**Hand-over after the visit: flow control for gas-mixing cabinets**

The customer builds cabinets that blend nitrogen, carbon dioxide, argon and dry air for packing and welding lines. Each gas line needs a thermal digital mass flow controller with its own display and keys. They would take 3,000 a year. It is a mid-priced instrument: cost matters, but a drifting blend costs them more.

**Gas**
- Full scale 200 standard L/min of nitrogen, with as little as 1.5 bar at the inlet and the outlet open.
- The line's relief valve is set at 5 bar. Every line is proof-tested at 10 bar.
- Within 2% of full scale, even with an elbow right at the inlet.
- It must shut when the power fails.
- Lines are filtered and dried, but scale from new pipework gets past. Nothing in the gas path may rust.

**Fit**
- 12.7 mm tube at both ends, on one line.
- Two M4 bolts come up through the panel, 30 mm apart along the pipe and 15 mm across it.
- Room: 240 mm long over the tube connections, 55 wide, 170 high. At most 4 kg.

**Electrical**
- 24 V DC, plus or minus 10%, 0.5 A per channel.
- Setpoint from the keys, from 0-5 V or over RS-485. Flow reading as 0-5 V.
- Their ribbon cable arrives at the inlet end with a 20-way IEC 60603-13 plug.

**Use**
- -10 to 60 °C in the cabinet. Operators wipe the key panel with a damp cloth.
- Their workshop wants to clean out scale and renew the valve's seal with hand tools, and to change the valve's electrical part without opening the gas line.

**Design reasoning**

### What 1.5 bar and 5 bar each demand

Two cases pull against each other. At 1.5 bar the valve must be large enough for 200 L/min. At 5 bar the same valve must still open, on a small current.

With the outlet open, the flow at 1.5 bar is choked. Nitrogen at 2.5 bar absolute then passes about 28 standard L/min per mm² of ideal opening. With a flow coefficient of 0.75, a 3.4 mm hole (9.1 mm²) gives 190 L/min and falls short. I take 3.8 mm: 11.3 mm² x 28 x 0.75 = about 240 L/min.

### Measure first, then throttle

The gas meets filter, sensor and valve in that order. A sensor behind the valve would sit in the jet from a 3.8 mm hole.

One choice is a laminar bypass with a side-stream sensor. At 200 L/min it needs some 150 passages of 1 mm bore to stay laminar, and each can catch scale. I put a heated silicon chip straight into the main channel instead. It lies in the roof of a 12 mm bore, standing 0.1 mm proud.

The chip needs an even flow, whatever elbow comes before it. The end plate opens in a cone onto a 40 micron filter and three screens, spaced by rings in a 26 mm bore. An R12 nozzle then narrows the passage from 21 to 12 mm, to about a third of the area. The chip sits 9.4 mm past the throat.

### A block with the valve beside the case

The body is a 130 x 48 x 45 mm block with a 20 mm end plate. Aluminium would save over a kilogram, but its threads wear when a workshop keeps opening them. 316 fits inside 4 kg and does not rust, but 316 screws can seize in it, so the threads need anti-seize paste.

One case over boards and valve would be about 140 mm long and would shut the coil's heat in with the electronics. I keep a 90 x 37 x 106 mm case for the electronics and stand the valve beside it, with 5 mm between case and can. The coil then comes off with one screw.

### Letting the line help to shut the valve

If gas came up through the seat, the spring alone would have to hold 5 bar. That is 8.5 N over the seat's 4.65 mm mean circle, on top of 4.2 N to seal. With springs rising 16.6 N/mm over 1.1 mm, that makes 31 N at full lift. Gas at 1.5 bar would take off only 2.5 N, and the rest is still more than the 27 N of pull I expect. So gas enters round the seat and leaves down through it, and pressure presses the pad on.

- **Force to open at 5 bar:** 4.2 + 8.5 + 16.6 x 0.1 = 14.4 N, plus the plunger's weight. The expected pull there is about 19 N.
- **Stroke:** the curtain round a 3.8 mm hole equals the hole's area at a quarter of its bore, 0.95 mm. The stroke is 1.1 mm, of which the first 0.1 unloads the pad.

### A plunger that touches nothing

A plunger sliding in its tube rubs. With an estimated 12 N of side pull and friction of 0.15, 1.8 N is lost. Against a closing spring of 14 N/mm that is 0.13 mm of lift each way, about a sixth of the working range, and hopeless for a 2% instrument.

So the armature hangs on two flat springs of 0.2 mm hard 301 strip, 14 mm apart. They give 1.3 N/mm each along the axis and over 1200 N/mm across it. The armature has 0.35 mm of room all round in the guide tube. A 14 N/mm coil spring closes the valve.

### The magnet within half an ampere

The coil has 3,000 turns and is held to 0.27 A: 810 ampere-turns, 58 ohms, 4.2 W cold. Pole, armature, can and flux washer are 430 stainless steel, which is magnetic and stands the gas. A tapered rim on the pole surrounds the armature's nose and makes the pull rise more slowly than the springs over the working lift. A 0.8 mm non-magnetic shim stops the armature sticking to the pole.

A screw inside the pole sets the closing spring. A 2 mm key reaches it through the can screw's hole, and its O-ring keeps the gas path shut meanwhile.

### Keys, boards and case

Chassis, cover and lid are 1.2 mm steel. The main board stands on the chassis's back wall, with the 20-way header facing the inlet end. The display board hangs under the lid. One unbroken polycarbonate film covers display, lamps and six embossed keys, so a wet cloth finds no gap in the key panel.

### How 3,000 a year are made

That volume pays for fixtures and small moulds, but not for castings or press tools.

- **Block and end plate:** milled from bar, with stock drills and room under every tap.
- **Round valve parts and spacer rings:** turned. Pole and armature are annealed after their last cut, because machining spoils the magnetic steel.
- **Flat springs:** laser-cut, then bore and rim ground in one holding, since these two faces centre the plunger.
- **Pad and bobbin:** moulded, the pad directly into its poppet.
- **Case:** laser-cut, bent and painted, with clinched nuts.
- **The rest:** the closing spring is coiled and the coil wound; sensor clamp and shim are laser-cut; the key film is embossed hot and its tape cut to shape; the boards are etched and soldered.

Tube fittings, filter, screens, sensor cell, O-rings, header, display, switches and screws are bought.

### Order of assembly

1. Load the rings, screens, filter and wave spring into the bore, and screw on the end plate.
2. Fit the tube fittings, sensor and orifice.
3. Weld valve base, tube and pole. Fit the adjuster, then the plunger with its flat springs and the clamp ring. Screw the valve down and leak-test it.
4. Slide on flux washer, coil, O-ring and can. Set the closing spring on the flow bench, then fit the can screw.
5. Fit chassis, main board, cover and lid, and calibrate.

### Check against the brief

- **200 L/min at 1.5 bar:** about 240 calculated at full lift; to be tested.
- **Opening at 5 bar:** 14.4 N plus weight against an expected 19 N; to be tested.
- **10 bar proof:** the steel holds by calculation; the sensor cell is to be tested. The guide tube, 0.6 mm thick at its thinnest, sees 1 MPa x 9.2 / 0.6 = 15 MPa, against 316L's 170. The sensor clamp sees at most 113 N x 24 / 4 / 5.1 = 133 MPa, against 304's 205. The valve's four M4 screws carry about 200 N each, and bear 1,800.
- **2% with an elbow:** to be tested, as are drift over time and each of the four gases.
- **Shut without power:** met by the springs, with 22 N at full lift and 4.2 N on the seat; seat leakage to be tested.
- **Scale and rust:** met, with a 40 micron filter and stainless metal throughout the gas path.
- **Tube, bolts, ribbon plug:** met, with 12.7 mm fittings on one line, M4 threads 30 x 15 mm apart and the 20-way header.
- **Room:** met, 212 x 48 x 152 mm of 240 x 55 x 170.
- **Mass:** met, about 3.7 kg of 4: block and end plate 2.2, valve 0.8, the rest 0.7.
- **0.5 A:** met by calculation, 0.40 A. The coil's current is held to 0.27 A, and the electronics take about 0.13 A at 21.6 V. The DC jack isn't in the model yet.
- **Setpoint and reading:** left to the circuits on the two boards; to be tested.
- **-10 to 60 °C:** to be tested. At 21.6 V the coil gets its 0.27 A only while it stays below 80 ohms, near 115 °C in the copper, and somewhat less after the circuit's own losses. Its temperature in a 60 °C cabinet has to be worked out.
- **Damp cloth:** the film is unbroken; its taped edge is to be tested. The case seams are not sealed; those at the lid's ends need a sealing strip.
- **Service:** met. With the inlet tube undone, four screws free the filter. One frees the coil, whose plug is inside the case behind six screws, and four more under it then free the valve. The pad is renewed with its poppet: a two-pronged key undoes the clamp ring, and the plunger comes out. The unit then needs recalibrating.
- **Cost:** not costed; due before release.

Weak spots still open:

- The flat springs reach an estimated 780 MPa at full lift, against about 800 that the strip bears without end. A unit at the edge of its tolerances could exceed that, so they need longer arms or thinner strip, and then a life test.
- In the last tenth of a millimetre the pull rises as fast as the springs, so control is poor there. That lies beyond full scale.
- One turn of the adjuster changes the closing force by 11 N, so setting it takes a careful hand.
- The film stiffens the keys to an estimated 4 N or so, from the switch's own 1.6 N; the buyer must be asked whether that suits.

design.py (build123d, millimetres) builds the pieces and their assembly, and ends with product, the parts list, where each made piece names the folder of its shop programs. Its other words: bodies: what moves as one, the first standing still; joins: how the copies of a body hold; joints: a tree, each at 0 in the pose drawn; after: joints that move first; stops: copies that meet at the end of a range; springs: their two ends; order: each copy with the way it comes from, and how far; show: about six seconds of the product at work; comes_out: pulls right out; along: threaded on before the wire is fixed; bends: pressed aside as the other moves; in_place: wound, tied or threaded where it sits; yearly: how many are made in a year; spec: the ratings, loads, sizes and flows of such a product; harnesses: wires and cables with their ends, holds and runs, cut to length. Part 1 of 2:

FILE: design.py
"""Digital thermal mass flow controller, 200 standard L/min, 24 V DC. The gas flows toward +x."""
from math import cos, radians, sin, sqrt, tan

from build123d import *


# Threads: pitch, tap drill and clearance hole by diameter
PITCH = {3: 0.5, 4: 0.7, 5: 0.8, 8: 1, 27: 0.75}
TAP_DRILL = {3: 2.5, 4: 3.3, 5: 4.2, 8: 7, 27: 26.2}
CLEAR = {3: 3.4, 4: 4.5, 5: 5.5}
TAP_ROOM = 2  # drilled hole under a blind thread
POINT = 140  # drill point

# Flow block and end plate; they meet at x = 0
BLOCK_L, BLOCK_W, BLOCK_H, PLATE_L = 130, 48, 45, 20
AXIS_Z = BLOCK_H / 2
EDGE = 0.3
PLATE_SCREWS = [(y, z) for y in (-16, 16) for z in (-15, 15)]
PLATE_TAP, PLATE_CBORE_D, PLATE_CBORE_L = 14, 10, 5.5  # depths
FOOT_SCREWS, FOOT_TAP = [(40, -7.5), (70, 7.5)], 6

# Ports: SAE J1926-1, 3/4-16 UNF
PORT_D, PORT_PITCH, PORT_FULL, PORT_DRILL, PORT_L = 19.05, 25.4 / 16, 14.3, 17.5, 20
PORT_TAP = PORT_FULL + 2 * PORT_PITCH  # the full thread and a bottoming tap's lead
PORT_MOUTH, PORT_SEAL_L, PORT_SEAL_ANGLE = 20.6, 2.5, 15
PORT_THROAT = PORT_MOUTH - 2 * PORT_SEAL_L * tan(radians(PORT_SEAL_ANGLE))

# O-rings, bore and cord
PORT_RING, FACE_RING, SENSOR_RING, ORIFICE_RING = (16.4, 2.2), (28, 2), (9, 1.5), (7.5, 1.5)
ADJUSTER_RING, COIL_RING, COIL_RING_H = (4.5, 1.5), (20, 2.5), 2
FACE_SEAL_D, FACE_SEAL_L = 31.8, 1.5  # the recess grips its ring's outside

# Flow straightener and gas passages
BORE_D, SPACER_D, SPACER_BORE, SPACER_L = 26, 25.9, 21, 5
WAVE_D, WAVE_BORE, WAVE_H, WAVE_T, WAVE_TURNS, WAVE_BITE = 25.4, 21.2, 3, 0.25, 3, 0.15  # upstream of the filter, so that the flow presses the same way
FILTER_X, FILTER_T, SCREENS, SCREEN_T = SPACER_L + WAVE_H, 1.7, 3, 0.5
SPACER_X = [0] + [FILTER_X + FILTER_T + i * (SPACER_L + SCREEN_T) for i in range(SCREENS + 1)]
BORE_L = SPACER_X[-1] + SPACER_L
FILTER_PITCH, SCREEN_PITCH, MESH_WIRE = 2, 3, 0.6
CHANNEL_D, RISER_D, NOZZLE_R = 12, 6, 12
NOZZLE_L = sqrt(NOZZLE_R ** 2 - (NOZZLE_R - (SPACER_BORE - CHANNEL_D) / 2) ** 2)
VALVE_X = 106.5
RISER_X = VALVE_X - 9.5

# Sensor and its clamp
SENSOR_X, WINDOW_D, CHIP, CHIP_PROUD = 50, 5, 1.7, 0.1
SENSOR_FLANGE_D, SENSOR_FLANGE_T, SENSOR_SEAL_D, SENSOR_SEAL_L = 16, 2, 12, 1.15
SENSOR_BOSS_D, SENSOR_FLAT, SENSOR_BOSS_H, SENSOR_PIN_H, SENSOR_PIN_PITCH = 11, 4.5, 3, 3, 1.8
CLAMP_L, CLAMP_W, CLAMP_T, CLAMP_PLAY = 33, 18, 2, 0.2
CLAMP_SCREWS = [(-12, 0), (12, 0)]
M3_TAP = 8

# Orifice; heights in the valve count from the top of the block
ORIFICE_D, SEAT_D, SEAT_R, SEAT_Z = 3.8, 5.5, 0.25, 4.1
ORIFICE_HEX, ORIFICE_HEAD_D, ORIFICE_HEAD_H = 12, 13.5, 3
ORIFICE_THREAD, ORIFICE_L, ORIFICE_TAP, RELIEF_D, RELIEF_L = 8, 13.5, 17.5, 6.6, 1.5
SPIGOT_BORE, SPIGOT_D, SPIGOT_L, SPIGOT_REAM, SPIGOT_DRILL_L, SPIGOT_MOUTH = 10, 9.9, 4.5, 5, 5.5, 11
GROOVE_D, GROOVE_W, GROOVE_Z = 7.6, 2, -2.2
REAM_STOCK, REAM_ROOM = 0.2, 0.5

# Valve base and can
BASE_D, BASE_T, NECK_D, NECK_Z = 45, 10, 31, 24.5
BASE_SCREWS = [(x, y) for x in (-13.5, 13.5) for y in (-13.5, 13.5)]
BASE_TAP, LOCK_WASHER_T = 12, 1.2
CAN_D, CAN_TOP_Z, CAN_EDGE = 44.5, 99, 0.6
CAN_H = CAN_TOP_Z - NECK_Z

# Plunger: it hangs on two flat springs and touches nothing else
STROKE = 1.1  # the first 0.1 unloads the pad, which spring and line pressure press onto the seat
PAD_D, PAD_ROOT_D, PAD_T = 7.2, 7.8, 1.5
HUB_D, HUB_BORE, POPPET_H, POPPET_FLATS, FLATS_H = 11, 8.1, 3, 10, 2.2
STEM_BORE, STEM_D, STEM_PLAIN, STEM_L, STEM_REAM, STEM_TAP = 8, 7.97, 17.5, 25.5, 3.5, 14
M5_RELIEF_D, M5_RELIEF_L = 3.8, 1.5
LEAF_Z, LEAF_GAP, LEAF_T, LEAF_D, LEAF_BORE = 7, 14, 0.2, 25.78, 25.8
LEAF_ARMS, ARM_Y, ARM_W, ARM_ROOT_X, LEAF_SLOT_W, LEAF_WINDOW_D = 3, 7.1, 1.6, -7, 0.7, 23.4
ARMATURE_D, ARMATURE_L, ARMATURE_Z = 17.7, 23.5, LEAF_Z + LEAF_GAP + 2 * LEAF_T
FOOT_L, NOSE_D, NOSE_L, POCKET_D, POCKET_L = 1, 14, 3, 6.2, 3
SHIM_D, SHIM_BORE, SHIM_T = 12, 7, 0.8

# Valve stem
CHAMBER_D, CHAMBER_Z, THROAT_D, LIP_D, LIP_H = 23.8, 22.8, 18.8, 22, 1.5
RING_THREAD, RING_Z, RING_NOSE_L, RING_SLOT_W, RING_SLOT_L, RIM_SPACER_D = 27, 1, 1.5, 3, 1.2, 25.7
UNDERCUT_D, UNDERCUT_Z, UNDERCUT_L = 27.2, 5, 1.2
TUBE_D, TUBE_BORE, TUBE_L, WELD_PLAY = 20, 18.4, 24, 0.05
WAIST_D, WAIST_L = 19.6, 1.5  # sinks the pole's weld bead under the bores that slide over it
POLE_TOP_Z, POLE_Z = 95, ARMATURE_Z + ARMATURE_L + SHIM_T + STROKE  # the pole's top and its working face
POLE_L, POLE_SPIGOT_L = POLE_TOP_Z - POLE_Z, NECK_Z + TUBE_L - POLE_Z
RIM_BORE, RIM_TIP_D, RIM_L = 15, 16.4, 2.1

# Closing spring, 14 N/mm, and the screw in the pole that sets it to 4 N
SPRING_D, SPRING_WIRE, SPRING_COILS, SPRING_FREE, SPRING_L = 6, 1, 5, 13.3, 13
SPRING_Z = ARMATURE_Z + ARMATURE_L - POCKET_L
ADJUSTER_BORE, ADJUSTER_MOUTH, ADJUSTER_REAM, ADJUSTER_TAP = 7, 8, 16, 29
ADJUSTER_D, ADJUSTER_L, PISTON_L, PISTON_GROOVE_D, PEG_D, PEG_L = 6.9, 17, 6, 4.7, 3.8, 2
SOCKET_HEX, SOCKET_PLAY, SOCKET_L, SOCKET_DRILL_L = 2, 0.04, 2.5, 4

# Coil and yoke
CAN_BORE, CAN_ROOF = 41, CAN_TOP_Z - POLE_TOP_Z
WASHER_D, WASHER_BORE, WASHER_T, WASHER_RECESS_D, WASHER_RECESS_L = 40.9, 20.2, 12, 23, 2.2
BOBBIN_D, BOBBIN_BORE, BARREL_D, CHEEK_T, CHEEK_RIM, DRAFT = 40.5, 20.4, 23.2, 1.5, 1.3, 0.5
BOBBIN_Z = NECK_Z + WASHER_T
BOBBIN_L = POLE_TOP_Z - COIL_RING_H - BOBBIN_Z
COIL_D, COIL_L, WRAP_D = 39.1, BOBBIN_L - 2 * CHEEK_T, 39.7
LEAD_R, LEAD_NOTCH, LEAD_ANGLE, NECK_NOTCH_L = 17, 6.2, 160, 1.8
SPOUT_D, SPOUT_BORE, SPOUT_L = 6, 3.4, WASHER_T + 1.5
START_GROOVE_W, START_GROOVE_FLOOR = 1.5, 0.9  # takes the winding's start out under its layers

# Case; places count from the middle of its foot
CASE_X, CASE_L, CASE_W, CASE_H = 34, 90, 37, 106
SHEET, BEND_R, SEAM = 1.2, 0.8, 0.2  # thickness
CORNER = SHEET + BEND_R
INNER_L, INNER_W = CASE_L - 2 * (SHEET + SEAM), CASE_W - 2 * SHEET
BACK_Y = INNER_W / 2 - SEAM  # the back wall leaves the lid room for paint, and springs out to it
LID_LIP, EAR_L = 12.5, 14  # the lid lips' height and the ears' length
FRONT_H, WALL_H = CASE_H - LID_LIP - SEAM, CASE_H - CORNER
CLINCH_D, CLINCH_EDGE, MAIN_POST_L, PANEL_POST_L = 4.2, 4.8, 6, 8  # M3 clinch nuts and standoffs
EAR_Z, EAR_RELIEF = WALL_H - 2 * CLINCH_EDGE, 4
LID_SCREWS = [(x, WALL_H - CLINCH_EDGE) for x in (-36.5, 36.5)]
COVER_SCREWS = [(x, 9.5) for x in (-38.5, 38.5)]
SINK_D, SINK_HOLE, SINK_HEAD_D, SINK_RIM = 6, 4.4, 5.5, 0.25

# Chassis
SILL_H, LEFT_FLANGE, RIGHT_FLANGE, FLANGE_Z, FLOOR_NOTCH = 15, 7, 17, 3.5, 4
FLOOR_SCREWS = [(x, y) for x in (-30, 37.5) for y in (-9.8, 9.8)]
FLOOR_WASHER_D, FLOOR_WASHER_BORE, FLOOR_WASHER_T = 9, 3.2, 0.8
FLOOR_WINDOW = (CLAMP_L + 2, CLAMP_W + 2, 3)
GROMMET_Y, GROMMET_Z, GROMMET_HOLE, GROMMET_GROOVE, GROMMET_SLOT = 8, 16, 6, 1.5, 11
LEAD_SLOT = 4  # the coil's lead is laid in from the edge, with its plug on

# Top panel
OVERLAY_L, OVERLAY_W, OVERLAY_R, OVERLAY_T = 86, 33, 1, 0.254
TAPE_T = 0.15
DISPLAY_X, DISPLAY_Y, DISPLAY_L, DISPLAY_W, DISPLAY_H = -8, 2.5, 30, 11, 6.1
DISPLAY_WINDOW = (DISPLAY_L + 0.6, DISPLAY_W + 0.6, 0.8)
KEY_Y = -9
KEYS = [(10.5 * (i - 2.5), KEY_Y) for i in range(6)]
KEY_L, KEY_W, KEY_H = 9.5, 5.5, 0.4  # the buttons reach up into the emboss, with 0.05 of play
SWITCH_W, SWITCH_H, SWITCH_BODY_H, SWITCH_SPAN, SWITCH_PITCH, SWITCH_LEG, BUTTON_D = 6, 8.5, 3.5, 9, 4.5, 0.7, 3.5
KEY_SLOT = (64, 8.5)  # room for the film to flex
LAMPS = ([(DISPLAY_X + x, DISPLAY_Y + y) for x in (-18, 18) for y in (-2.75, 2.75)]
         + [(DISPLAY_X + 7 * (i - 1.5), 12.5) for i in range(4)])
LAMP_D, LAMP_HOLE = 1.5, 2.5

# Boards, in their own planes
BOARD_T, BOARD_R, BOARD_HOLE, PIN_PITCH, PIN_D, PIN_HOLE = 1.6, 1, 3.2, 2.54, 0.6, 1
PANEL_L, PANEL_W, PANEL_WIDE_L, PANEL_END_W = 84, 30, 65, 21
PANEL_POSTS = [(-37.5, -5), (37.5, -5), (17.5, 1.5)]
DISPLAY_PINS = [(PIN_PITCH * (i - 2.5) * -row, 1.5 * PIN_PITCH * row) for row in (-1, 1) for i in range(6)]
MAIN_L, MAIN_H, MAIN_X, MAIN_Z = 76, 74, -4, 54
MAIN_POSTS = [(-31.5, 32.5), (31.5, 32.5), (-19, -32.5), (31.5, -32.5)]
TIE_X, TIE_Y = 33, -25.5  # hole for the cable tie on the coil's leads

# Signal header (IEC 60603-13, 20 ways) and DC jack in the left wall
HEADER_Z, HEADER_L, HEADER_H, HEADER_FRONT, HEADER_BACK, LATCH_L = 57, 44, 8.8, 15.5, 4.5, 11
HEADER_MOUTH, HEADER_KEY_W = (8, 30.6, 6.4), 4.5
HEADER_AT = (HEADER_FRONT - CASE_L / 2 - 1 - MAIN_X, HEADER_Z - MAIN_Z)
HEADER_PINS = [(-PIN_PITCH * row, PIN_PITCH * (i - 4.5)) for i in range(10) for row in (0, 1)]
JACK_Z = 27
SOCKET_CUT = [(CASE_W / 2, 21.5), (-2, 21.5), (-2, 33), (0.3, 33), (0.3, 80), (CASE_W / 2, 80)]

# Twin-ferrule fittings for 1/2 inch tube, nut thread 3/4-20; lengths count from the port's face
FITTING_HEX, FITTING_HEX_L, FITTING_L, FITTING_BORE, STUD_L, STUD_NECK = 22.2, 9, 21, 10.4, 11.1, 16.5
PIPE_BORE, PIPE_STOP, NUT_PITCH = 12.8, 8, 25.4 / 20
NUT_Z, NUT_L, NUT_COLLAR, NUT_DEPTH = 13.5, 17.5, 3, 14
CONE_Z, CONE_D, FERRULE_Z, FERRULE_D = 17, 15.6, 24.5, 17

UP = (Align.CENTER, Align.CENTER, Align.MIN)
DOWN = (Align.CENTER, Align.CENTER, Align.MAX)
FLIP = Rot(180, 0, 0)


def section(*points):
    """Half section of a round piece, as (diameter, z) points."""
    with BuildSketch(Plane.XZ) as half:
        with BuildLine():
            Polyline([(d / 2, z) for d, z in points], close=True)
        make_face()
    return half.sketch


def turned(*points):
    with BuildPart() as piece:
        revolve(section(*points), Axis.Z)
    return piece.part


def ring(outside, bore, length):
    with BuildPart() as piece:
        Cylinder(outside / 2, length, align=UP)
        Hole(bore / 2)
    return piece.part


def point_length(d):
    return d / 2 / tan(radians(POINT / 2))


def drilled(d, depth):
    """What a drill takes out below z = 0."""
    return turned((0, 0), (d, 0), (d, -depth), (0, -depth - point_length(d)))


def tapped(d, depth):
    """What tap drill and tap take out below z = 0."""
    with BuildPart() as hole:
        add(drilled(TAP_DRILL[d], depth + TAP_ROOM))
        Cylinder(d / 2, depth, align=DOWN)
    return hole.part


def port(tap_depth, drill_depth):
    """What a straight-thread port takes out below z = 0."""
    with BuildPart() as hole:
        revolve(section((0, 0), (PORT_MOUTH, 0), (PORT_THROAT, -PORT_SEAL_L),
                        (PORT_D, -PORT_SEAL_L - (PORT_THROAT - PORT_D) / 2), (PORT_D, -tap_depth), (0, -tap_depth)), Axis.Z)
        add(drilled(PORT_DRILL, drill_depth))
    return hole.part


def nozzle():
    """The rounded entry that leads the gas from the screens into the channel without a step."""
    throat = -BORE_L - NOZZLE_L
    with BuildPart() as entry:
        with BuildSketch(Plane.XZ):
            with BuildLine():
                wall = TangentArc((CHANNEL_D / 2, throat), (SPACER_BORE / 2, -BORE_L), tangent=(0, 1))
                Polyline(wall @ 1, (0, -BORE_L), (0, throat), wall @ 0)
            make_face()
        revolve(axis=Axis.Z)
    return entry.part


def folded(plane, *points):
    """Section of bent sheet whose middle runs through the points."""
    with BuildSketch(plane) as strip:
        with BuildLine():
            FilletPolyline(points, radius=BEND_R + SHEET / 2)
        trace(line_width=SHEET)
    return strip.sketch


def hexagon(across_flats, length):
    """Hexagon with chamfered corners, standing on z = 0."""
    with BuildPart() as prism:
        with BuildSketch():
            RegularPolygon(across_flats / 2, 6, major_radius=False)
        extrude(amount=length)
        wide = across_flats + length / tan(radians(30))
        revolve(section((0, 0), (across_flats - 0.2, 0), (wide, length / 2), (across_flats - 0.2, length), (0, length)),
                Axis.Z, mode=Mode.INTERSECT)
    return prism.part


# ---------------------------------------------------------------- gas path

def end_face(x, way):
    """An end face of the flow body, with its origin on the gas axis and its own x upward."""
    return Location(Plane((x, 0, AXIS_Z), x_dir=(0, 0, 1), z_dir=(way, 0, 0)))


def make_flow_block():
    with BuildPart() as block:
        Box(BLOCK_L, BLOCK_W, BLOCK_H, align=(Align.MIN, Align.CENTER, Align.MIN))
        chamfer(block.edges(), EDGE)
        with Locations(end_face(0, -1)):
            CounterBoreHole(BORE_D / 2, FACE_SEAL_D / 2, FACE_SEAL_L, BORE_L)
            add(nozzle(), mode=Mode.SUBTRACT)
            add(drilled(CHANNEL_D, RISER_X), mode=Mode.SUBTRACT)
            with Locations([(z, y) for y, z in PLATE_SCREWS]):
                add(tapped(5, PLATE_TAP), mode=Mode.SUBTRACT)
        with Locations(end_face(BLOCK_L, 1)):
            add(port(PORT_TAP, PORT_L), mode=Mode.SUBTRACT)
            add(drilled(CHANNEL_D, BLOCK_L - VALVE_X + 1), mode=Mode.SUBTRACT)
        with Locations((SENSOR_X, 0, BLOCK_H)):
            CounterBoreHole(WINDOW_D / 2, SENSOR_FLANGE_D / 2, SENSOR_FLANGE_T, AXIS_Z)
            Cylinder(SENSOR_SEAL_D / 2, SENSOR_FLANGE_T + SENSOR_SEAL_L, align=DOWN, mode=Mode.SUBTRACT)
            with Locations(CLAMP_SCREWS):
                add(tapped(3, M3_TAP), mode=Mode.SUBTRACT)
        with Locations((CASE_X, 0, BLOCK_H)), Locations(FLOOR_SCREWS):
            add(tapped(3, M3_TAP), mode=Mode.SUBTRACT)
        with Locations((RISER_X, 0, BLOCK_H)):
            add(drilled(RISER_D, AXIS_Z), mode=Mode.SUBTRACT)
        with Locations((VALVE_X, 0, BLOCK_H)):
            add(drilled(TAP_DRILL[ORIFICE_THREAD], AXIS_Z), mode=Mode.SUBTRACT)
            Cylinder(ORIFICE_THREAD / 2, ORIFICE_TAP, align=DOWN, mode=Mode.SUBTRACT)
            add(drilled(SPIGOT_BORE - REAM_STOCK, SPIGOT_DRILL_L), mode=Mode.SUBTRACT)
            CounterSinkHole(SPIGOT_BORE / 2, SPIGOT_MOUTH / 2, SPIGOT_REAM, counter_sink_angle=90)
            with Locations(BASE_SCREWS):
                add(tapped(4, BASE_TAP), mode=Mode.SUBTRACT)
        with Locations(FOOT_SCREWS):
            add(tapped(4, FOOT_TAP), rotation=(180, 0, 0), mode=Mode.SUBTRACT)
    return block.part


def make_end_plate():
    """The port's face lies on z = 0."""
    with BuildPart() as plate:
        Box(BLOCK_H, BLOCK_W, PLATE_L, align=DOWN)
        chamfer(plate.edges(), EDGE)
        add(port(PLATE_L, PLATE_L), mode=Mode.SUBTRACT)
        with Locations([(z, y) for y, z in PLATE_SCREWS]):
            CounterBoreHole(CLEAR[5] / 2, PLATE_CBORE_D / 2, PLATE_CBORE_L)
        with Locations(Location((0, 0, -PLATE_L), (180, 0, 0))):  # spreads the gas over the filter
            CounterSinkHole(PORT_DRILL / 2, SPACER_BORE / 2, counter_sink_angle=90)
    return plate.part


def make_spacer_ring():
    return ring(SPACER_D, SPACER_BORE, SPACER_L)


def make_mesh(pitch, thickness):
    with BuildPart() as mesh:
        with BuildSketch():
            Circle(SPACER_D / 2)
            grid = GridLocations(pitch, pitch, 11, 11).local_locations
            with Locations([at for at in grid if at.position.length < (SPACER_BORE - pitch) / 2]):
                Rectangle(pitch - MESH_WIRE, pitch - MESH_WIRE, mode=Mode.SUBTRACT)
        extrude(amount=thickness)
    return mesh.part


def sensor_key(play):
    """Round with a flat, which lines the chip up with the flow."""
    with BuildSketch() as key:
        Circle(SENSOR_BOSS_D / 2 + play)
        with Locations((0, SENSOR_FLAT + play)):
            Rectangle(2 * SENSOR_BOSS_D, SENSOR_BOSS_D, align=(Align.CENTER, Align.MIN), mode=Mode.SUBTRACT)
    return key.sketch


def make_sensor():
    reach = BLOCK_H - AXIS_Z - CHANNEL_D / 2
    with BuildPart() as sensor:
        Cylinder(SENSOR_FLANGE_D / 2 - 0.1, SENSOR_FLANGE_T, align=DOWN)
        Cylinder(WINDOW_D / 2 - 0.05, reach, align=DOWN)
        with Locations((0, 0, -reach)):
            Box(CHIP, CHIP, CHIP_PROUD, align=DOWN)
        extrude(sensor_key(0), SENSOR_BOSS_H)
        with Locations((0, 0, SENSOR_BOSS_H)), GridLocations(SENSOR_PIN_PITCH, 0, 5, 1):
            Cylinder(PIN_D / 2, SENSOR_PIN_H, align=UP)
    return sensor.part


def make_sensor_clamp():
    with BuildPart() as clamp:
        with BuildSketch():
            RectangleRounded(CLAMP_L, CLAMP_W, 2)
            add(sensor_key(CLAMP_PLAY), mode=Mode.SUBTRACT)
            with Locations(CLAMP_SCREWS):
                Circle(CLEAR[3] / 2, mode=Mode.SUBTRACT)
        extrude(amount=CLAMP_T)
    return clamp.part


def make_fitting_body():
    with BuildPart() as body:
        revolve(section((0, -STUD_L), (PORT_DRILL, -STUD_L), (PORT_D, 1 - STUD_L), (PORT_D, -PORT_SEAL_L - 1),
                        (STUD_NECK, -PORT_SEAL_L), (STUD_NECK, 0), (PORT_DRILL, FITTING_HEX_L), (PORT_DRILL, FITTING_HEX_L + 1),
                        (PORT_D, FITTING_HEX_L + 2), (PORT_D, FITTING_L), (0, FITTING_L)), Axis.Z)
        add(hexagon(FITTING_HEX, FITTING_HEX_L))
        Hole(FITTING_BORE / 2)
        revolve(section((0, PIPE_STOP), (PIPE_BORE, PIPE_STOP), (PIPE_BORE, CONE_Z), (CONE_D, FITTING_L), (0, FITTING_L)),
                Axis.Z, mode=Mode.SUBTRACT)
    return body.part


def make_fitting_nut():
    with BuildPart() as nut:
        Cylinder(FITTING_HEX / 2 - 0.3, NUT_L, align=UP)
        chamfer(nut.edges().sort_by(Axis.Z)[-1], 0.8)
        add(hexagon(FITTING_HEX, NUT_L - NUT_COLLAR))
        Cylinder(PORT_D / 2, NUT_DEPTH, align=UP, mode=Mode.SUBTRACT)
        Hole(PIPE_BORE / 2)
    return nut.part


def make_front_ferrule():
    tip_d, tip_z = (3 * PIPE_BORE + CONE_D) / 4, (3 * CONE_Z + FITTING_L) / 4
    return turned((PIPE_BORE, tip_z), (tip_d, tip_z), (CONE_D, FITTING_L), (FERRULE_D, FITTING_L + 2),
                  (FERRULE_D, FERRULE_Z), (PIPE_BORE + 2, FERRULE_Z), (PIPE_BORE, FERRULE_Z - 1))


def make_back_ferrule():
    return turned((PIPE_BORE, FERRULE_Z - 1), (PIPE_BORE + 2, FERRULE_Z), (PIPE_BORE + 2, FERRULE_Z + 1),
                  (FERRULE_D, FERRULE_Z + 1), (FERRULE_D, NUT_Z + NUT_DEPTH), (PIPE_BORE, NUT_Z + NUT_DEPTH))


# ---------------------------------------------------------------- valve
# Turned contours, as (diameter, z), in the order in which they are cut

ORIFICE_SHANK = [(RELIEF_D, -ORIFICE_L), (ORIFICE_THREAD, 0.7 - ORIFICE_L), (ORIFICE_THREAD, -SPIGOT_L),
                 (SPIGOT_D - 2 * EDGE, -SPIGOT_L), (SPIGOT_D, EDGE - SPIGOT_L), (SPIGOT_D, 0), (ORIFICE_HEAD_D, 0),
                 (ORIFICE_HEAD_D, ORIFICE_HEAD_H)]
ORIFICE_SEAT = [(SEAT_D, SEAT_Z), (SEAT_D, ORIFICE_HEAD_H)]
BASE_FLANGE = [(BASE_D - 2 * EDGE, 0), (BASE_D, EDGE)]
BASE_NECK = [(LIP_D, NECK_Z + LIP_H), (LIP_D, NECK_Z), (NECK_D - 2 * EDGE, NECK_Z), (NECK_D, NECK_Z - EDGE),
             (NECK_D, BASE_T), (BASE_D - 2 * EDGE, BASE_T), (BASE_D, BASE_T - EDGE)]
BASE_RECESS = [(FACE_SEAL_D, 0), (FACE_SEAL_D, FACE_SEAL_L)]
BASE_CHAMBER = [(TAP_DRILL[RING_THREAD], FACE_SEAL_L), (TAP_DRILL[RING_THREAD], UNDERCUT_Z + UNDERCUT_L),
                (LEAF_BORE, UNDERCUT_Z + UNDERCUT_L), (LEAF_BORE, ARMATURE_Z), (CHAMBER_D, ARMATURE_Z), (CHAMBER_D, CHAMBER_Z),
                (THROAT_D, CHAMBER_Z)]
BASE_SOCKET = [(TUBE_D + WELD_PLAY, NECK_Z + LIP_H), (TUBE_D + WELD_PLAY, NECK_Z), (THROAT_D, NECK_Z)]
RING_OUTSIDE = [(RIM_SPACER_D, LEAF_Z), (RIM_SPACER_D, LEAF_Z - RING_NOSE_L + 0.6), (RING_THREAD, LEAF_Z - RING_NOSE_L),
                (RING_THREAD, RING_Z)]
TUBE_OUTSIDE = [(WAIST_D, TUBE_L), (WAIST_D, TUBE_L - WAIST_L), (TUBE_D, TUBE_L - WAIST_L - 0.5), (TUBE_D, 0)]
POLE_OUTSIDE = [(RIM_TIP_D, -RIM_L), (TUBE_BORE - WELD_PLAY, 0), (TUBE_BORE - WELD_PLAY, POLE_SPIGOT_L), (WAIST_D, POLE_SPIGOT_L),
                (WAIST_D, POLE_SPIGOT_L + WAIST_L), (TUBE_D, POLE_SPIGOT_L + WAIST_L + 0.5), (TUBE_D, POLE_L - EDGE)]
POLE_TOP = [(TUBE_D - 2 * EDGE, POLE_L)]
ARMATURE_NOSE = [(NOSE_D, ARMATURE_L), (NOSE_D, ARMATURE_L - NOSE_L), (ARMATURE_D - 2 * EDGE, ARMATURE_L - NOSE_L),
                 (ARMATURE_D, ARMATURE_L - NOSE_L - EDGE)]
ARMATURE_FOOT = [(HUB_D, 0), (HUB_D, FOOT_L), (ARMATURE_D - 2 * EDGE, FOOT_L), (ARMATURE_D, FOOT_L + EDGE)]
POPPET_OUTSIDE = [(M5_RELIEF_D, STEM_L), (5, STEM_L - 0.6), (5, STEM_PLAIN), (STEM_D - 2 * EDGE, STEM_PLAIN),
                  (STEM_D, STEM_PLAIN - EDGE), (STEM_D, 0), (HUB_D, 0), (HUB_D, -POPPET_H)]
PAD_DOVETAIL = [(PAD_D, -POPPET_H), (PAD_ROOT_D, PAD_T - POPPET_H)]
ADJUSTER_OUTSIDE = [(M5_RELIEF_D, ADJUSTER_L), (5, ADJUSTER_L - 0.6), (5, PISTON_L), (ADJUSTER_D - 2 * EDGE, PISTON_L),
                    (ADJUSTER_D, PISTON_L - EDGE), (ADJUSTER_D, 0)]
ADJUSTER_PEG = [(PEG_D - 1, -PEG_L), (PEG_D, 0.5 - PEG_L), (PEG_D, 0)]
WASHER_INSIDE = [(WASHER_RECESS_D, 0), (WASHER_RECESS_D, WASHER_RECESS_L), (WASHER_BORE, WASHER_RECESS_L), (WASHER_BORE, WASHER_T)]


def make_orifice():
    with BuildPart() as orifice:
        revolve(section((ORIFICE_D, -ORIFICE_L), *ORIFICE_SHANK, *ORIFICE_SEAT[::-1], (ORIFICE_D, SEAT_Z)), Axis.Z)
        fillet(orifice.edges().group_by(Axis.Z)[-1], SEAT_R)
        with Locations((0, 0, -SPIGOT_L - RELIEF_L)):
            add(ring(ORIFICE_HEAD_D, RELIEF_D, RELIEF_L), mode=Mode.SUBTRACT)
        with Locations((0, 0, GROOVE_Z - GROOVE_W / 2)):
            add(ring(ORIFICE_HEAD_D, GROOVE_D, GROOVE_W), mode=Mode.SUBTRACT)
        with BuildSketch():
            Circle(ORIFICE_HEAD_D)
            RegularPolygon(ORIFICE_HEX / 2, 6, major_radius=False, rotation=30, mode=Mode.SUBTRACT)
        extrude(amount=ORIFICE_HEAD_H, mode=Mode.SUBTRACT)
    return orifice.part


def lead_notch():
    with BuildSketch() as notch:
        SlotCenterPoint((CAN_BORE / 2, 0), (LEAD_R, 0), LEAD_NOTCH)
    return notch.sketch


def make_valve_base():
    with BuildPart() as base:
        revolve(section(*BASE_FLANGE, *BASE_NECK[::-1], *BASE_SOCKET, *BASE_CHAMBER[::-1], *BASE_RECESS[::-1]), Axis.Z)
        Cylinder(RING_THREAD / 2, UNDERCUT_Z, align=UP, mode=Mode.SUBTRACT)
        with Locations((0, 0, UNDERCUT_Z)):
            Cylinder(UNDERCUT_D / 2, UNDERCUT_L, align=UP, mode=Mode.SUBTRACT)
        with Locations(BASE_SCREWS):
            Hole(CLEAR[4] / 2)
        with BuildSketch(Plane.XY.offset(NECK_Z)):  # keeps the bobbin's spout toward the case
            add(lead_notch(), rotation=LEAD_ANGLE)
        extrude(amount=-NECK_NOTCH_L, mode=Mode.SUBTRACT)
    return base.part


def make_clamp_ring():
    """Screws into the base and clamps the rims of both flat springs."""
    with BuildPart() as nut:
        revolve(section((CHAMBER_D, LEAF_Z), *RING_OUTSIDE, (CHAMBER_D, RING_Z)), Axis.Z)
        with Locations((0, 0, RING_Z)):
            Box(2 * RING_THREAD, RING_SLOT_W, RING_SLOT_L, align=UP, mode=Mode.SUBTRACT)
    return nut.part


def make_rim_spacer():
    return ring(RIM_SPACER_D, CHAMBER_D, LEAF_GAP)


def make_hub_spacer():
    return ring(HUB_D, HUB_BORE, LEAF_GAP)


def make_guide_tube():
    return turned((TUBE_BORE, TUBE_L), *TUBE_OUTSIDE, (TUBE_BORE, 0))


def make_pole():
    with BuildPart() as pole:
        revolve(section((0, 0), (RIM_BORE, 0), (RIM_BORE, -RIM_L), *POLE_OUTSIDE, *POLE_TOP, (0, POLE_L)), Axis.Z)
        with Locations(FLIP):
            CounterSinkHole(ADJUSTER_BORE / 2, ADJUSTER_MOUTH / 2, ADJUSTER_REAM, counter_sink_angle=90)
            add(drilled(ADJUSTER_BORE - REAM_STOCK, ADJUSTER_REAM + REAM_ROOM), mode=Mode.SUBTRACT)
            add(tapped(5, ADJUSTER_TAP), mode=Mode.SUBTRACT)
        with Locations((0, 0, POLE_L)):  # a 2 mm key reaches the adjuster through the can screw's hole
            CounterBoreHole(TAP_DRILL[3] / 2, 3 / 2, M3_TAP)
    return pole.part


def make_adjuster():
    """The closing spring bears on z = 0."""
    with BuildPart() as adjuster:
        revolve(section((0, ADJUSTER_L), *ADJUSTER_OUTSIDE, *ADJUSTER_PEG[::-1], (0, -PEG_L)), Axis.Z)
        with Locations((0, 0, (PISTON_L - GROOVE_W) / 2)):
            add(ring(ADJUSTER_MOUTH, PISTON_GROOVE_D, GROOVE_W), mode=Mode.SUBTRACT)
        with Locations((0, 0, PISTON_L)):
            add(ring(ADJUSTER_MOUTH, M5_RELIEF_D, M5_RELIEF_L), mode=Mode.SUBTRACT)
        with Locations((0, 0, ADJUSTER_L)):
            add(drilled(SOCKET_HEX, SOCKET_DRILL_L), mode=Mode.SUBTRACT)
        with BuildSketch(Plane.XY.offset(ADJUSTER_L)):
            RegularPolygon((SOCKET_HEX + SOCKET_PLAY) / 2, 6, major_radius=False)
        extrude(amount=-SOCKET_L, mode=Mode.SUBTRACT)
    return adjuster.part


def make_armature():
    with BuildPart() as armature:
        revolve(section((0, 0), *ARMATURE_FOOT, *ARMATURE_NOSE[::-1], (0, ARMATURE_L)), Axis.Z)
        with Locations((0, 0, ARMATURE_L)):
            CounterBoreHole(TAP_DRILL[5] / 2, POCKET_D / 2, POCKET_L)
        with Locations(FLIP):
            add(drilled(STEM_BORE - REAM_STOCK, STEM_REAM + REAM_ROOM), mode=Mode.SUBTRACT)
            CounterBoreHole(5 / 2, STEM_BORE / 2, STEM_REAM, STEM_TAP)
    return armature.part


def make_poppet():
    """Its stem centres both flat springs and clamps their hubs to the armature."""
    with BuildPart() as poppet:
        revolve(section((0, STEM_L), *POPPET_OUTSIDE, *PAD_DOVETAIL, (0, PAD_T - POPPET_H)), Axis.Z)
        with Locations((0, 0, STEM_PLAIN)):
            add(ring(HUB_D, M5_RELIEF_D, M5_RELIEF_L), mode=Mode.SUBTRACT)
        with Locations((0, 0, -POPPET_H)), GridLocations(0, POPPET_FLATS + HUB_D, 1, 2):
            Box(HUB_D, HUB_D, FLATS_H, align=UP, mode=Mode.SUBTRACT)
    return poppet.part


def make_seal_pad():
    return turned((0, -POPPET_H), *PAD_DOVETAIL, (0, PAD_T - POPPET_H))


def make_flat_spring():
    """Three straight arms: 1.3 N/mm along the axis, over 1200 N/mm across. Both springs lie the same way up."""
    slot_y = ARM_Y - (ARM_W + LEAF_SLOT_W) / 2
    with BuildSketch() as windows:
        Circle(LEAF_D / 2)
        Circle(LEAF_WINDOW_D / 2 - LEAF_SLOT_W, mode=Mode.SUBTRACT)
        with PolarLocations(0, LEAF_ARMS):
            with Locations((0, ARM_Y + ARM_W / 2)):
                Rectangle(LEAF_D, LEAF_D, align=(Align.CENTER, Align.MIN))
                Rectangle(LEAF_D, ARM_W, align=(Align.MIN, Align.MAX), mode=Mode.SUBTRACT)
            SlotCenterPoint((-ARM_ROOT_X, slot_y), (ARM_ROOT_X, slot_y), LEAF_SLOT_W)
        Circle(LEAF_WINDOW_D / 2, mode=Mode.INTERSECT)
        fillet(windows.vertices().sort_by_distance((0, 0, 0))[-2 * LEAF_ARMS:], 0.25)
    with BuildPart() as spring:
        with BuildSketch():
            Circle(LEAF_D / 2)
            Circle(STEM_BORE / 2, mode=Mode.SUBTRACT)
            add(windows.sketch, mode=Mode.SUBTRACT)
        extrude(amount=LEAF_T)
    return spring.part


def make_gap_shim():
    return ring(SHIM_D, SHIM_BORE, SHIM_T)


def make_closing_spring():
    return ring(SPRING_D, SPRING_D - 2 * SPRING_WIRE, SPRING_L)


def make_flux_washer():
    with BuildPart() as washer:
        revolve(section(*WASHER_INSIDE, (WASHER_D, WASHER_T), (WASHER_D, 0)), Axis.Z)
        extrude(lead_notch(), WASHER_T, mode=Mode.SUBTRACT)
    return washer.part


def start_groove(length):
    with BuildPart() as groove:
        with Locations((BARREL_D / 2, 0, START_GROOVE_FLOOR - BOBBIN_L / 2)):
            Box(length, START_GROOVE_W, CHEEK_T, align=(Align.MIN, Align.CENTER, Align.MIN))
    return groove.part


def make_bobbin():
    """Its middle lies on z = 0. The spout keys it, and takes the leads past the steel; their splices are potted in it."""
    end = BOBBIN_L / 2
    with BuildPart() as bobbin:
        revolve(section((BOBBIN_BORE, 0), (BARREL_D, 0), (BARREL_D, end - CHEEK_T), (BOBBIN_D, end - CHEEK_RIM), (BOBBIN_D, end),
                        (BOBBIN_BORE + BOBBIN_L * tan(radians(DRAFT)), end)), Axis.Z)
        mirror(about=Plane.XY)
        with BuildSketch(Plane.XY.offset(-end)), Locations((LEAD_R, 0)):
            Circle(SPOUT_D / 2)
        extrude(amount=-SPOUT_L, taper=DRAFT)
        with BuildSketch(Plane.XY.offset(CHEEK_T - end)), Locations((LEAD_R, 0)):
            Circle(SPOUT_BORE / 2)
        extrude(amount=-SPOUT_L - CHEEK_T, taper=-DRAFT, mode=Mode.SUBTRACT)
        add(start_groove(BOBBIN_D), mode=Mode.SUBTRACT)
    return bobbin.part


def make_coil():
    return ring(COIL_D, BARREL_D, COIL_L)


def make_coil_wrap():
    return ring(WRAP_D, COIL_D, COIL_L)


def make_can():
    with BuildPart() as can:
        Cylinder(CAN_D / 2, CAN_H, align=UP)
        chamfer(can.edges().filter_by(GeomType.CIRCLE), CAN_EDGE)
        Cylinder(CAN_BORE / 2, CAN_H - CAN_ROOF, align=UP, mode=Mode.SUBTRACT)
        with Locations((0, 0, CAN_H)):
            CounterSinkHole(CLEAR[3] / 2, SINK_D / 2, counter_sink_angle=90)
    return can.part


# ---------------------------------------------------------------- case

def make_chassis():
    side, front, back, floor = (INNER_L - SHEET) / 2, (SHEET - INNER_W) / 2, BACK_Y - SHEET / 2, SHEET / 2
    wall = INNER_L / 2 - CORNER
    with BuildPart() as chassis:
        extrude(folded(Plane.YZ, (0, floor), (back, floor), (back, WALL_H)), wall, both=True)
        extrude(folded(Plane.YZ, (front, SILL_H), (front, floor), (BACK_Y - FLOOR_NOTCH, floor)), INNER_L / 2, both=True)
        extrude(folded(Plane.XY.offset(FLANGE_Z), (-side, BACK_Y - LEFT_FLANGE), (-side, back), (side, back),
                       (side, BACK_Y - RIGHT_FLANGE)), FRONT_H - FLANGE_Z, dir=(0, 0, 1))
        with BuildSketch():
            with Locations(FLOOR_SCREWS):
                Circle(CLEAR[3] / 2)
            with Locations((SENSOR_X - CASE_X, 0)):
                RectangleRounded(*FLOOR_WINDOW)
        extrude(amount=SHEET, mode=Mode.SUBTRACT)
        with BuildSketch(Plane.XZ), Locations(COVER_SCREWS):
            Circle(CLINCH_D / 2)
        extrude(amount=CASE_W, mode=Mode.SUBTRACT)
        with BuildSketch(Plane.XZ), Locations(LID_SCREWS + [(MAIN_X + x, MAIN_Z + y) for x, y in MAIN_POSTS]):
            Circle(CLINCH_D / 2)
        extrude(amount=-CASE_W, mode=Mode.SUBTRACT)
        with BuildSketch(Plane.YZ), Locations((GROMMET_Y, GROMMET_Z)):
            Circle(GROMMET_HOLE / 2)
            Rectangle(RIGHT_FLANGE, LEAD_SLOT, align=(Align.MAX, Align.CENTER))
        extrude(amount=CASE_L, mode=Mode.SUBTRACT)
    return chassis.part


def make_cover():
    side, front = (CASE_L - SHEET) / 2, (SHEET - CASE_W) / 2
    with BuildPart() as cover:
        extrude(folded(Plane.XY, (0, front), (side, front), (side, CASE_W / 2)), FRONT_H, dir=(0, 0, 1))
        extrude(folded(Plane.XY.offset(EAR_Z), (CASE_L / 2 - EAR_L, front + SHEET), (side, front + SHEET), (side, 0)),
                WALL_H - EAR_Z, dir=(0, 0, 1))  # the ear behind the lid's lip
        with Locations((side, CASE_W / 2, 0)):
            Box(SHEET, CASE_W - EAR_RELIEF, EAR_Z, align=(Align.CENTER, Align.MAX, Align.MIN))
        with Locations((side, CASE_W / 2, EAR_Z)):
            Box(SHEET, CASE_W - SHEET - CORNER, CASE_H - EAR_Z, align=(Align.CENTER, Align.MAX, Align.MIN))
        mirror(about=Plane.YZ)
        with BuildSketch(Plane.YZ):
            Polygon(*SOCKET_CUT[::-1], align=None)
        extrude(amount=-CASE_L, mode=Mode.SUBTRACT)
        with BuildSketch(Plane.YZ):
            SlotCenterPoint((CASE_W / 2, GROMMET_Z), (GROMMET_Y, GROMMET_Z), GROMMET_SLOT)
        extrude(amount=CASE_L, mode=Mode.SUBTRACT)
        with Locations(Plane.XZ.offset(CASE_W / 2)):
            with Locations(LID_SCREWS):
                Hole(CLINCH_D / 2)
            with Locations(COVER_SCREWS):
                CounterSinkHole(SINK_HOLE / 2, SINK_D / 2, counter_sink_angle=90)
    return cover.part


def make_lid():
    lip, top, foot = (CASE_W - SHEET) / 2, CASE_H - SHEET / 2, CASE_H - LID_LIP
    with BuildPart() as lid:
        extrude(folded(Plane.YZ, (-lip, foot), (-lip, top), (0, top)), INNER_L / 2, both=True)
        with Locations(Plane.XZ.offset(CASE_W / 2)), Locations(LID_SCREWS):
            CounterSinkHole(SINK_HOLE / 2, SINK_D / 2, counter_sink_angle=90)
        mirror(about=Plane.XZ)
        with BuildSketch(Plane.XY.offset(CASE_H)):
            with Locations((DISPLAY_X, DISPLAY_Y)):
                RectangleRounded(*DISPLAY_WINDOW)
            with Locations((0, KEY_Y)):
                SlotOverall(*KEY_SLOT)
            for places, d in (LAMPS, LAMP_HOLE), (PANEL_POSTS, CLINCH_D):
                with Locations(places):
                    Circle(d / 2)
        extrude(amount=-SHEET, mode=Mode.SUBTRACT)
    return lid.part


def make_overlay_tape():
    """Opaque double-sided tape under the overlay; it leaves display, lamps and keys free."""
    with BuildPart() as tape:
        with BuildSketch():
            RectangleRounded(OVERLAY_L, OVERLAY_W, OVERLAY_R)
            with Locations((DISPLAY_X, DISPLAY_Y)):
                RectangleRounded(*DISPLAY_WINDOW, mode=Mode.SUBTRACT)
            with Locations(LAMPS):
                Circle(LAMP_D / 2, mode=Mode.SUBTRACT)
            with Locations(KEYS):
                SlotOverall(KEY_L, KEY_W, mode=Mode.SUBTRACT)
        extrude(amount=TAPE_T)
    return tape.part


def make_overlay():
    """One unbroken film, which seals the panel."""
    with BuildPart() as overlay:
        with BuildSketch():
            RectangleRounded(OVERLAY_L, OVERLAY_W, OVERLAY_R)
        extrude(amount=OVERLAY_T)
        with Locations((0, 0, OVERLAY_T)):
            add(key_pillows())
        add(key_pillows(), mode=Mode.SUBTRACT)
    return overlay.part


def key_pillows():
    with BuildPart() as pillows:
        with BuildSketch(), Locations(KEYS):
            SlotOverall(KEY_L, KEY_W)
        extrude(amount=KEY_H, taper=30)
    return pillows.part


def make_grommet():
    with BuildPart() as grommet:
        with Locations((0, 0, 0.75), (0, 0, -GROMMET_GROOVE - 0.75)):
            Cylinder(GROMMET_HOLE / 2 + 1.5, 1.5)
        fillet(grommet.edges().filter_by(GeomType.CIRCLE), 0.6)
        Cylinder(GROMMET_HOLE / 2, GROMMET_GROOVE, align=DOWN)
        Hole(GROMMET_HOLE / 2 - 1)
    return grommet.part


# ---------------------------------------------------------------- electronics

def make_main_board():
    with BuildPart() as board:
        with BuildSketch():
            RectangleRounded(MAIN_L, MAIN_H, BOARD_R)
            with Locations(*MAIN_POSTS, (TIE_X, TIE_Y)):
                Circle(BOARD_HOLE / 2, mode=Mode.SUBTRACT)
            with Locations(HEADER_AT), Locations(HEADER_PINS):
                Circle(PIN_HOLE / 2, mode=Mode.SUBTRACT)
        extrude(amount=BOARD_T)
    return board.part


def make_display_board():
    with BuildPart() as board:
        with BuildSketch() as outline:
            Rectangle(PANEL_WIDE_L, PANEL_W)
            Rectangle(PANEL_L, PANEL_END_W)  # the narrow ends pass the lid's screws
            fillet(outline.vertices(), BOARD_R)
            with Locations(PANEL_POSTS):
                Circle(BOARD_HOLE / 2, mode=Mode.SUBTRACT)
            with Locations((DISPLAY_X, DISPLAY_Y)), Locations(DISPLAY_PINS):
                Circle(PIN_HOLE / 2, mode=Mode.SUBTRACT)
        extrude(amount=BOARD_T)
    return board.part


def make_display():
    digit_w, digit_h, bar = 4, 7, 0.7
    with BuildPart() as display:
        Box(DISPLAY_L, DISPLAY_W, DISPLAY_H, align=UP)
        with BuildSketch(Plane.XY.offset(DISPLAY_H)), GridLocations(DISPLAY_L / 4, 0, 4, 1):
            with GridLocations(0, digit_h / 2, 1, 3):
                Rectangle(digit_w - 1, bar)
            with GridLocations(digit_w, digit_h / 2, 2, 2):
                Rectangle(bar, digit_h / 2 - bar)
        extrude(amount=-0.2, mode=Mode.SUBTRACT)
        with Locations(DISPLAY_PINS):
            Cylinder(PIN_D / 2, BOARD_T + 1, align=DOWN)
    return display.part


def make_header():
    """Right-angle header with two latches and a polarising slot; its mouth faces -x."""
    middle = HEADER_H / 2
    with BuildPart() as header:
        with Locations((-HEADER_FRONT, 0, middle)):
            Box(HEADER_FRONT - HEADER_BACK, HEADER_L, HEADER_H, align=(Align.MIN, Align.CENTER, Align.CENTER))
            Box(*HEADER_MOUTH, align=(Align.MIN, Align.CENTER, Align.CENTER), mode=Mode.SUBTRACT)
            Box(HEADER_MOUTH[0], HEADER_KEY_W, HEADER_H, align=(Align.MIN, Align.CENTER, Align.MIN), mode=Mode.SUBTRACT)
        with BuildSketch(Plane.XY.offset(middle)):
            with Locations((-HEADER_FRONT, 15.5)):
                Polygon((0, 0), (0, 3.5), (-5, 3.5), (-LATCH_L, 5.5), (-LATCH_L, 2), (-7.5, -2), (-6, -2), (-6, 0), align=None)
            mirror(about=Plane.XZ)
        extrude(amount=2.2, both=True)
        for x, y in HEADER_PINS:
            height = middle + PIN_PITCH / 2 + x
            with Locations((x, y, height)):
                Box(PIN_D, PIN_D, height + BOARD_T + 1, align=DOWN)
                Box(HEADER_FRONT - 2 + x, PIN_D, PIN_D, align=(Align.MAX, Align.CENTER, Align.CENTER))
    return header.part


def make_switch_body():
    side, tip = SWITCH_W / 2, SWITCH_SPAN / 2
    with BuildPart() as body:
        Box(SWITCH_W, SWITCH_W, SWITCH_BODY_H - 0.4, align=UP)
        Box(SWITCH_W - 0.3, SWITCH_W - 0.3, SWITCH_BODY_H, align=UP)  # the steel cover
        with GridLocations(0.76 * SWITCH_W, 0.76 * SWITCH_W, 2, 2):
            Cylinder(0.07 * SWITCH_W, SWITCH_BODY_H + 0.2, align=UP)  # the pegs that rivet it on
        with Locations((0, 0, SWITCH_BODY_H)):
            Cylinder(BUTTON_D / 2 + 0.1, 2.6, mode=Mode.SUBTRACT)
        with BuildSketch(*[Plane.XZ.offset(y) for y in (-SWITCH_PITCH / 2, SWITCH_PITCH / 2)]):
            Polygon((side - 0.3, 1), (side + 0.4, 1), (side + 0.4, 0), (tip, 0), (tip, 0.3), (side + 0.7, 0.3), (side + 0.7, 1.3),
                    (side - 0.3, 1.3), align=None)
            mirror(about=Plane.YZ)
        extrude(amount=SWITCH_LEG / 2, both=True)
    return body.part


def make_switch_button():
    with BuildPart() as button:
        with Locations((0, 0, SWITCH_H)):
            Cylinder(BUTTON_D / 2, SWITCH_H - SWITCH_BODY_H + 0.8, align=DOWN)
        chamfer(button.edges().sort_by(Axis.Z)[-1], 0.15)
    return button.part


# ---------------------------------------------------------------- standard parts

def make_o_ring(bore, cord):
    with BuildPart() as seal:
        Torus((bore + cord) / 2, cord / 2)
    return seal.part


def make_cap_screw(d, length):
    head, key = {3: (5.5, 2.5), 4: (7, 3), 5: (8.5, 4)}[d]
    with BuildPart() as screw:
        Cylinder(head / 2, d, align=UP)
        chamfer(screw.edges().sort_by(Axis.Z)[-1], d / 10)
        Cylinder(d / 2, length, align=DOWN)
        with BuildSketch(Plane.XY.offset(d)):
            RegularPolygon(key / 2, 6, major_radius=False)
        extrude(amount=-0.55 * d, mode=Mode.SUBTRACT)
    return screw.part


def cross_recess():
    with BuildPart() as recess:
        Box(3.2, 0.7, 1.4, align=DOWN)
        Box(0.7, 3.2, 1.4, align=DOWN)
        Cone(0.6, 1.6, 1.4, align=DOWN, mode=Mode.INTERSECT)
    return recess.part


def make_pan_screw():
    with BuildPart() as screw:
        Cylinder(2.8, 2.4, align=UP)
        fillet(screw.edges().sort_by(Axis.Z)[-1], 1.1)
        Cylinder(1.5, 6, align=DOWN)
        with Locations((0, 0, 2.4)):
            add(cross_recess(), mode=Mode.SUBTRACT)
    return screw.part


def make_countersunk_screw(length):
    with BuildPart() as screw:
        revolve(section((0, 0), (SINK_HEAD_D, 0), (SINK_HEAD_D, -SINK_RIM), (3, (3 - SINK_D) / 2), (3, -length), (0, -length)), Axis.Z)
        add(cross_recess(), mode=Mode.SUBTRACT)
    return screw.part


def make_lock_washer():
    with BuildPart() as washer:
        add(ring(7, 4.1, LOCK_WASHER_T))
        with Locations(Location((3, 0, LOCK_WASHER_T / 2), (30, 0, 0))):
            Box(3, 0.25, 4 * LOCK_WASHER_T, mode=Mode.SUBTRACT)
    return washer.part


def make_wave_spring():
    rise = (WAVE_H + 2 * WAVE_BITE - WAVE_T / 2) / WAVE_TURNS
    wave = (rise - WAVE_T / 2) / 2
    angles = [radians(a) for a in range(0, 360, 10)]
    with BuildPart() as spring:
        for n in range(WAVE_TURNS):
            rims = [Edge.make_spline([(r * cos(a), r * sin(a), n * rise + wave + wave * (-1) ** n * sin(3 * a)) for a in angles],
                                     periodic=True) for r in (WAVE_BORE / 2 + n % 2 / 10, WAVE_D / 2 - n % 2 / 10)]
            extrude(Face.make_surface_from_curves(*rims), WAVE_T, dir=(0, 0, 1))
    return spring.part


def make_clinch_nut():
    return turned((3, -0.9), (CLINCH_D, -0.9), (CLINCH_D, 0), (6.3, 0), (6.3, 1.5), (3, 1.5))


def make_standoff(length):
    return ring(CLINCH_D, 3, length)

# ---------------------------------------------------------------- assembly

INLET, OUTLET = end_face(-PLATE_L, -1), end_face(BLOCK_L, 1)
SENSOR, VALVE, CASE = Pos(SENSOR_X, 0, BLOCK_H), Pos(VALVE_X, 0, BLOCK_H), Pos(CASE_X, 0, BLOCK_H)
COIL, ADJUSTER = VALVE * Rot(0, 0, LEAD_ANGLE), VALVE * Pos(0, 0, SPRING_Z + SPRING_L)
FRONT = CASE * Location(Plane.XZ.offset(CASE_W / 2))
BACK = CASE * Rot(0, 0, 180) * Location(Plane.XZ.offset(CASE_W / 2))
MAIN = CASE * Location((MAIN_X, BACK_Y - MAIN_POST_L, MAIN_Z), (90, 0, 0))  # the main board's underside
PANEL = CASE * Pos(0, 0, CASE_H - PANEL_POST_L)  # the display board's top
FRONT_SCREWS, BACK_SCREWS = [FRONT * Pos(at) for at in COVER_SCREWS + LID_SCREWS], [BACK * Pos(at) for at in LID_SCREWS]

if __name__ == "__main__":
    spacer, screen, pan_screw = make_spacer_ring(), make_mesh(SCREEN_PITCH, SCREEN_T), make_pan_screw()
    assembly = Compound(children=[
        Location() * make_flow_block(),  # Flow block-1
        INLET * make_end_plate(),  # End plate-1
        *[INLET * Pos(z, y, -PLATE_CBORE_L) * make_cap_screw(5, 25) for y, z in PLATE_SCREWS],  # Plate screw
        *[end_face(x, 1) * spacer for x in SPACER_X],  # Spacer ring
        end_face(SPACER_L - WAVE_BITE, 1) * make_wave_spring(),  # Wave spring-1
        end_face(FILTER_X, 1) * make_mesh(FILTER_PITCH, FILTER_T),  # Filter-1
        *[end_face(x - SCREEN_T, 1) * screen for x in SPACER_X[2:]],  # Screen
        *[at * Pos(0, 0, FACE_SEAL_L / 2) * make_o_ring(*FACE_RING) for at in (end_face(0, 1), VALVE)],  # Face O-ring
        *[at * Pos(0, 0, -PORT_SEAL_L / 2) * make_o_ring(*PORT_RING) for at in (INLET, OUTLET)],  # Port O-ring
        *[at * make_fitting_body() for at in (INLET, OUTLET)],  # Fitting body
        *[at * make_front_ferrule() for at in (INLET, OUTLET)],  # Front ferrule
        *[at * make_back_ferrule() for at in (INLET, OUTLET)],  # Back ferrule
        *[at * Pos(0, 0, NUT_Z) * make_fitting_nut() for at in (INLET, OUTLET)],  # Fitting nut
        SENSOR * Pos(0, 0, -SENSOR_FLANGE_T - SENSOR_SEAL_L / 2) * make_o_ring(*SENSOR_RING),  # Sensor O-ring-1
        SENSOR * make_sensor(),  # Flow sensor-1
        SENSOR * make_sensor_clamp(),  # Sensor clamp-1
        *[SENSOR * Pos(x, y, CLAMP_T) * make_cap_screw(3, 8) for x, y in CLAMP_SCREWS],  # Clamp screw
        VALVE * make_orifice(),  # Orifice-1
        VALVE * Pos(0, 0, GROOVE_Z) * make_o_ring(*ORIFICE_RING),  # Orifice O-ring-1
        VALVE * make_clamp_ring(),  # Clamp ring-1
        VALVE * Pos(0, 0, LEAF_Z) * make_seal_pad(),  # Seal pad-1
        VALVE * Pos(0, 0, LEAF_Z) * make_poppet(),  # Poppet-1
        *[VALVE * Pos(0, 0, z) * make_flat_spring() for z in (LEAF_Z, ARMATURE_Z - LEAF_T)],  # Flat spring
        VALVE * Pos(0, 0, LEAF_Z + LEAF_T) * make_hub_spacer(),  # Hub spacer-1
        VALVE * Pos(0, 0, LEAF_Z + LEAF_T) * make_rim_spacer(),  # Rim spacer-1
        VALVE * Pos(0, 0, ARMATURE_Z) * make_armature(),  # Armature-1
        VALVE * Pos(0, 0, ARMATURE_Z + ARMATURE_L) * make_gap_shim(),  # Gap shim-1
        VALVE * Pos(0, 0, SPRING_Z) * make_closing_spring(),  # Closing spring-1
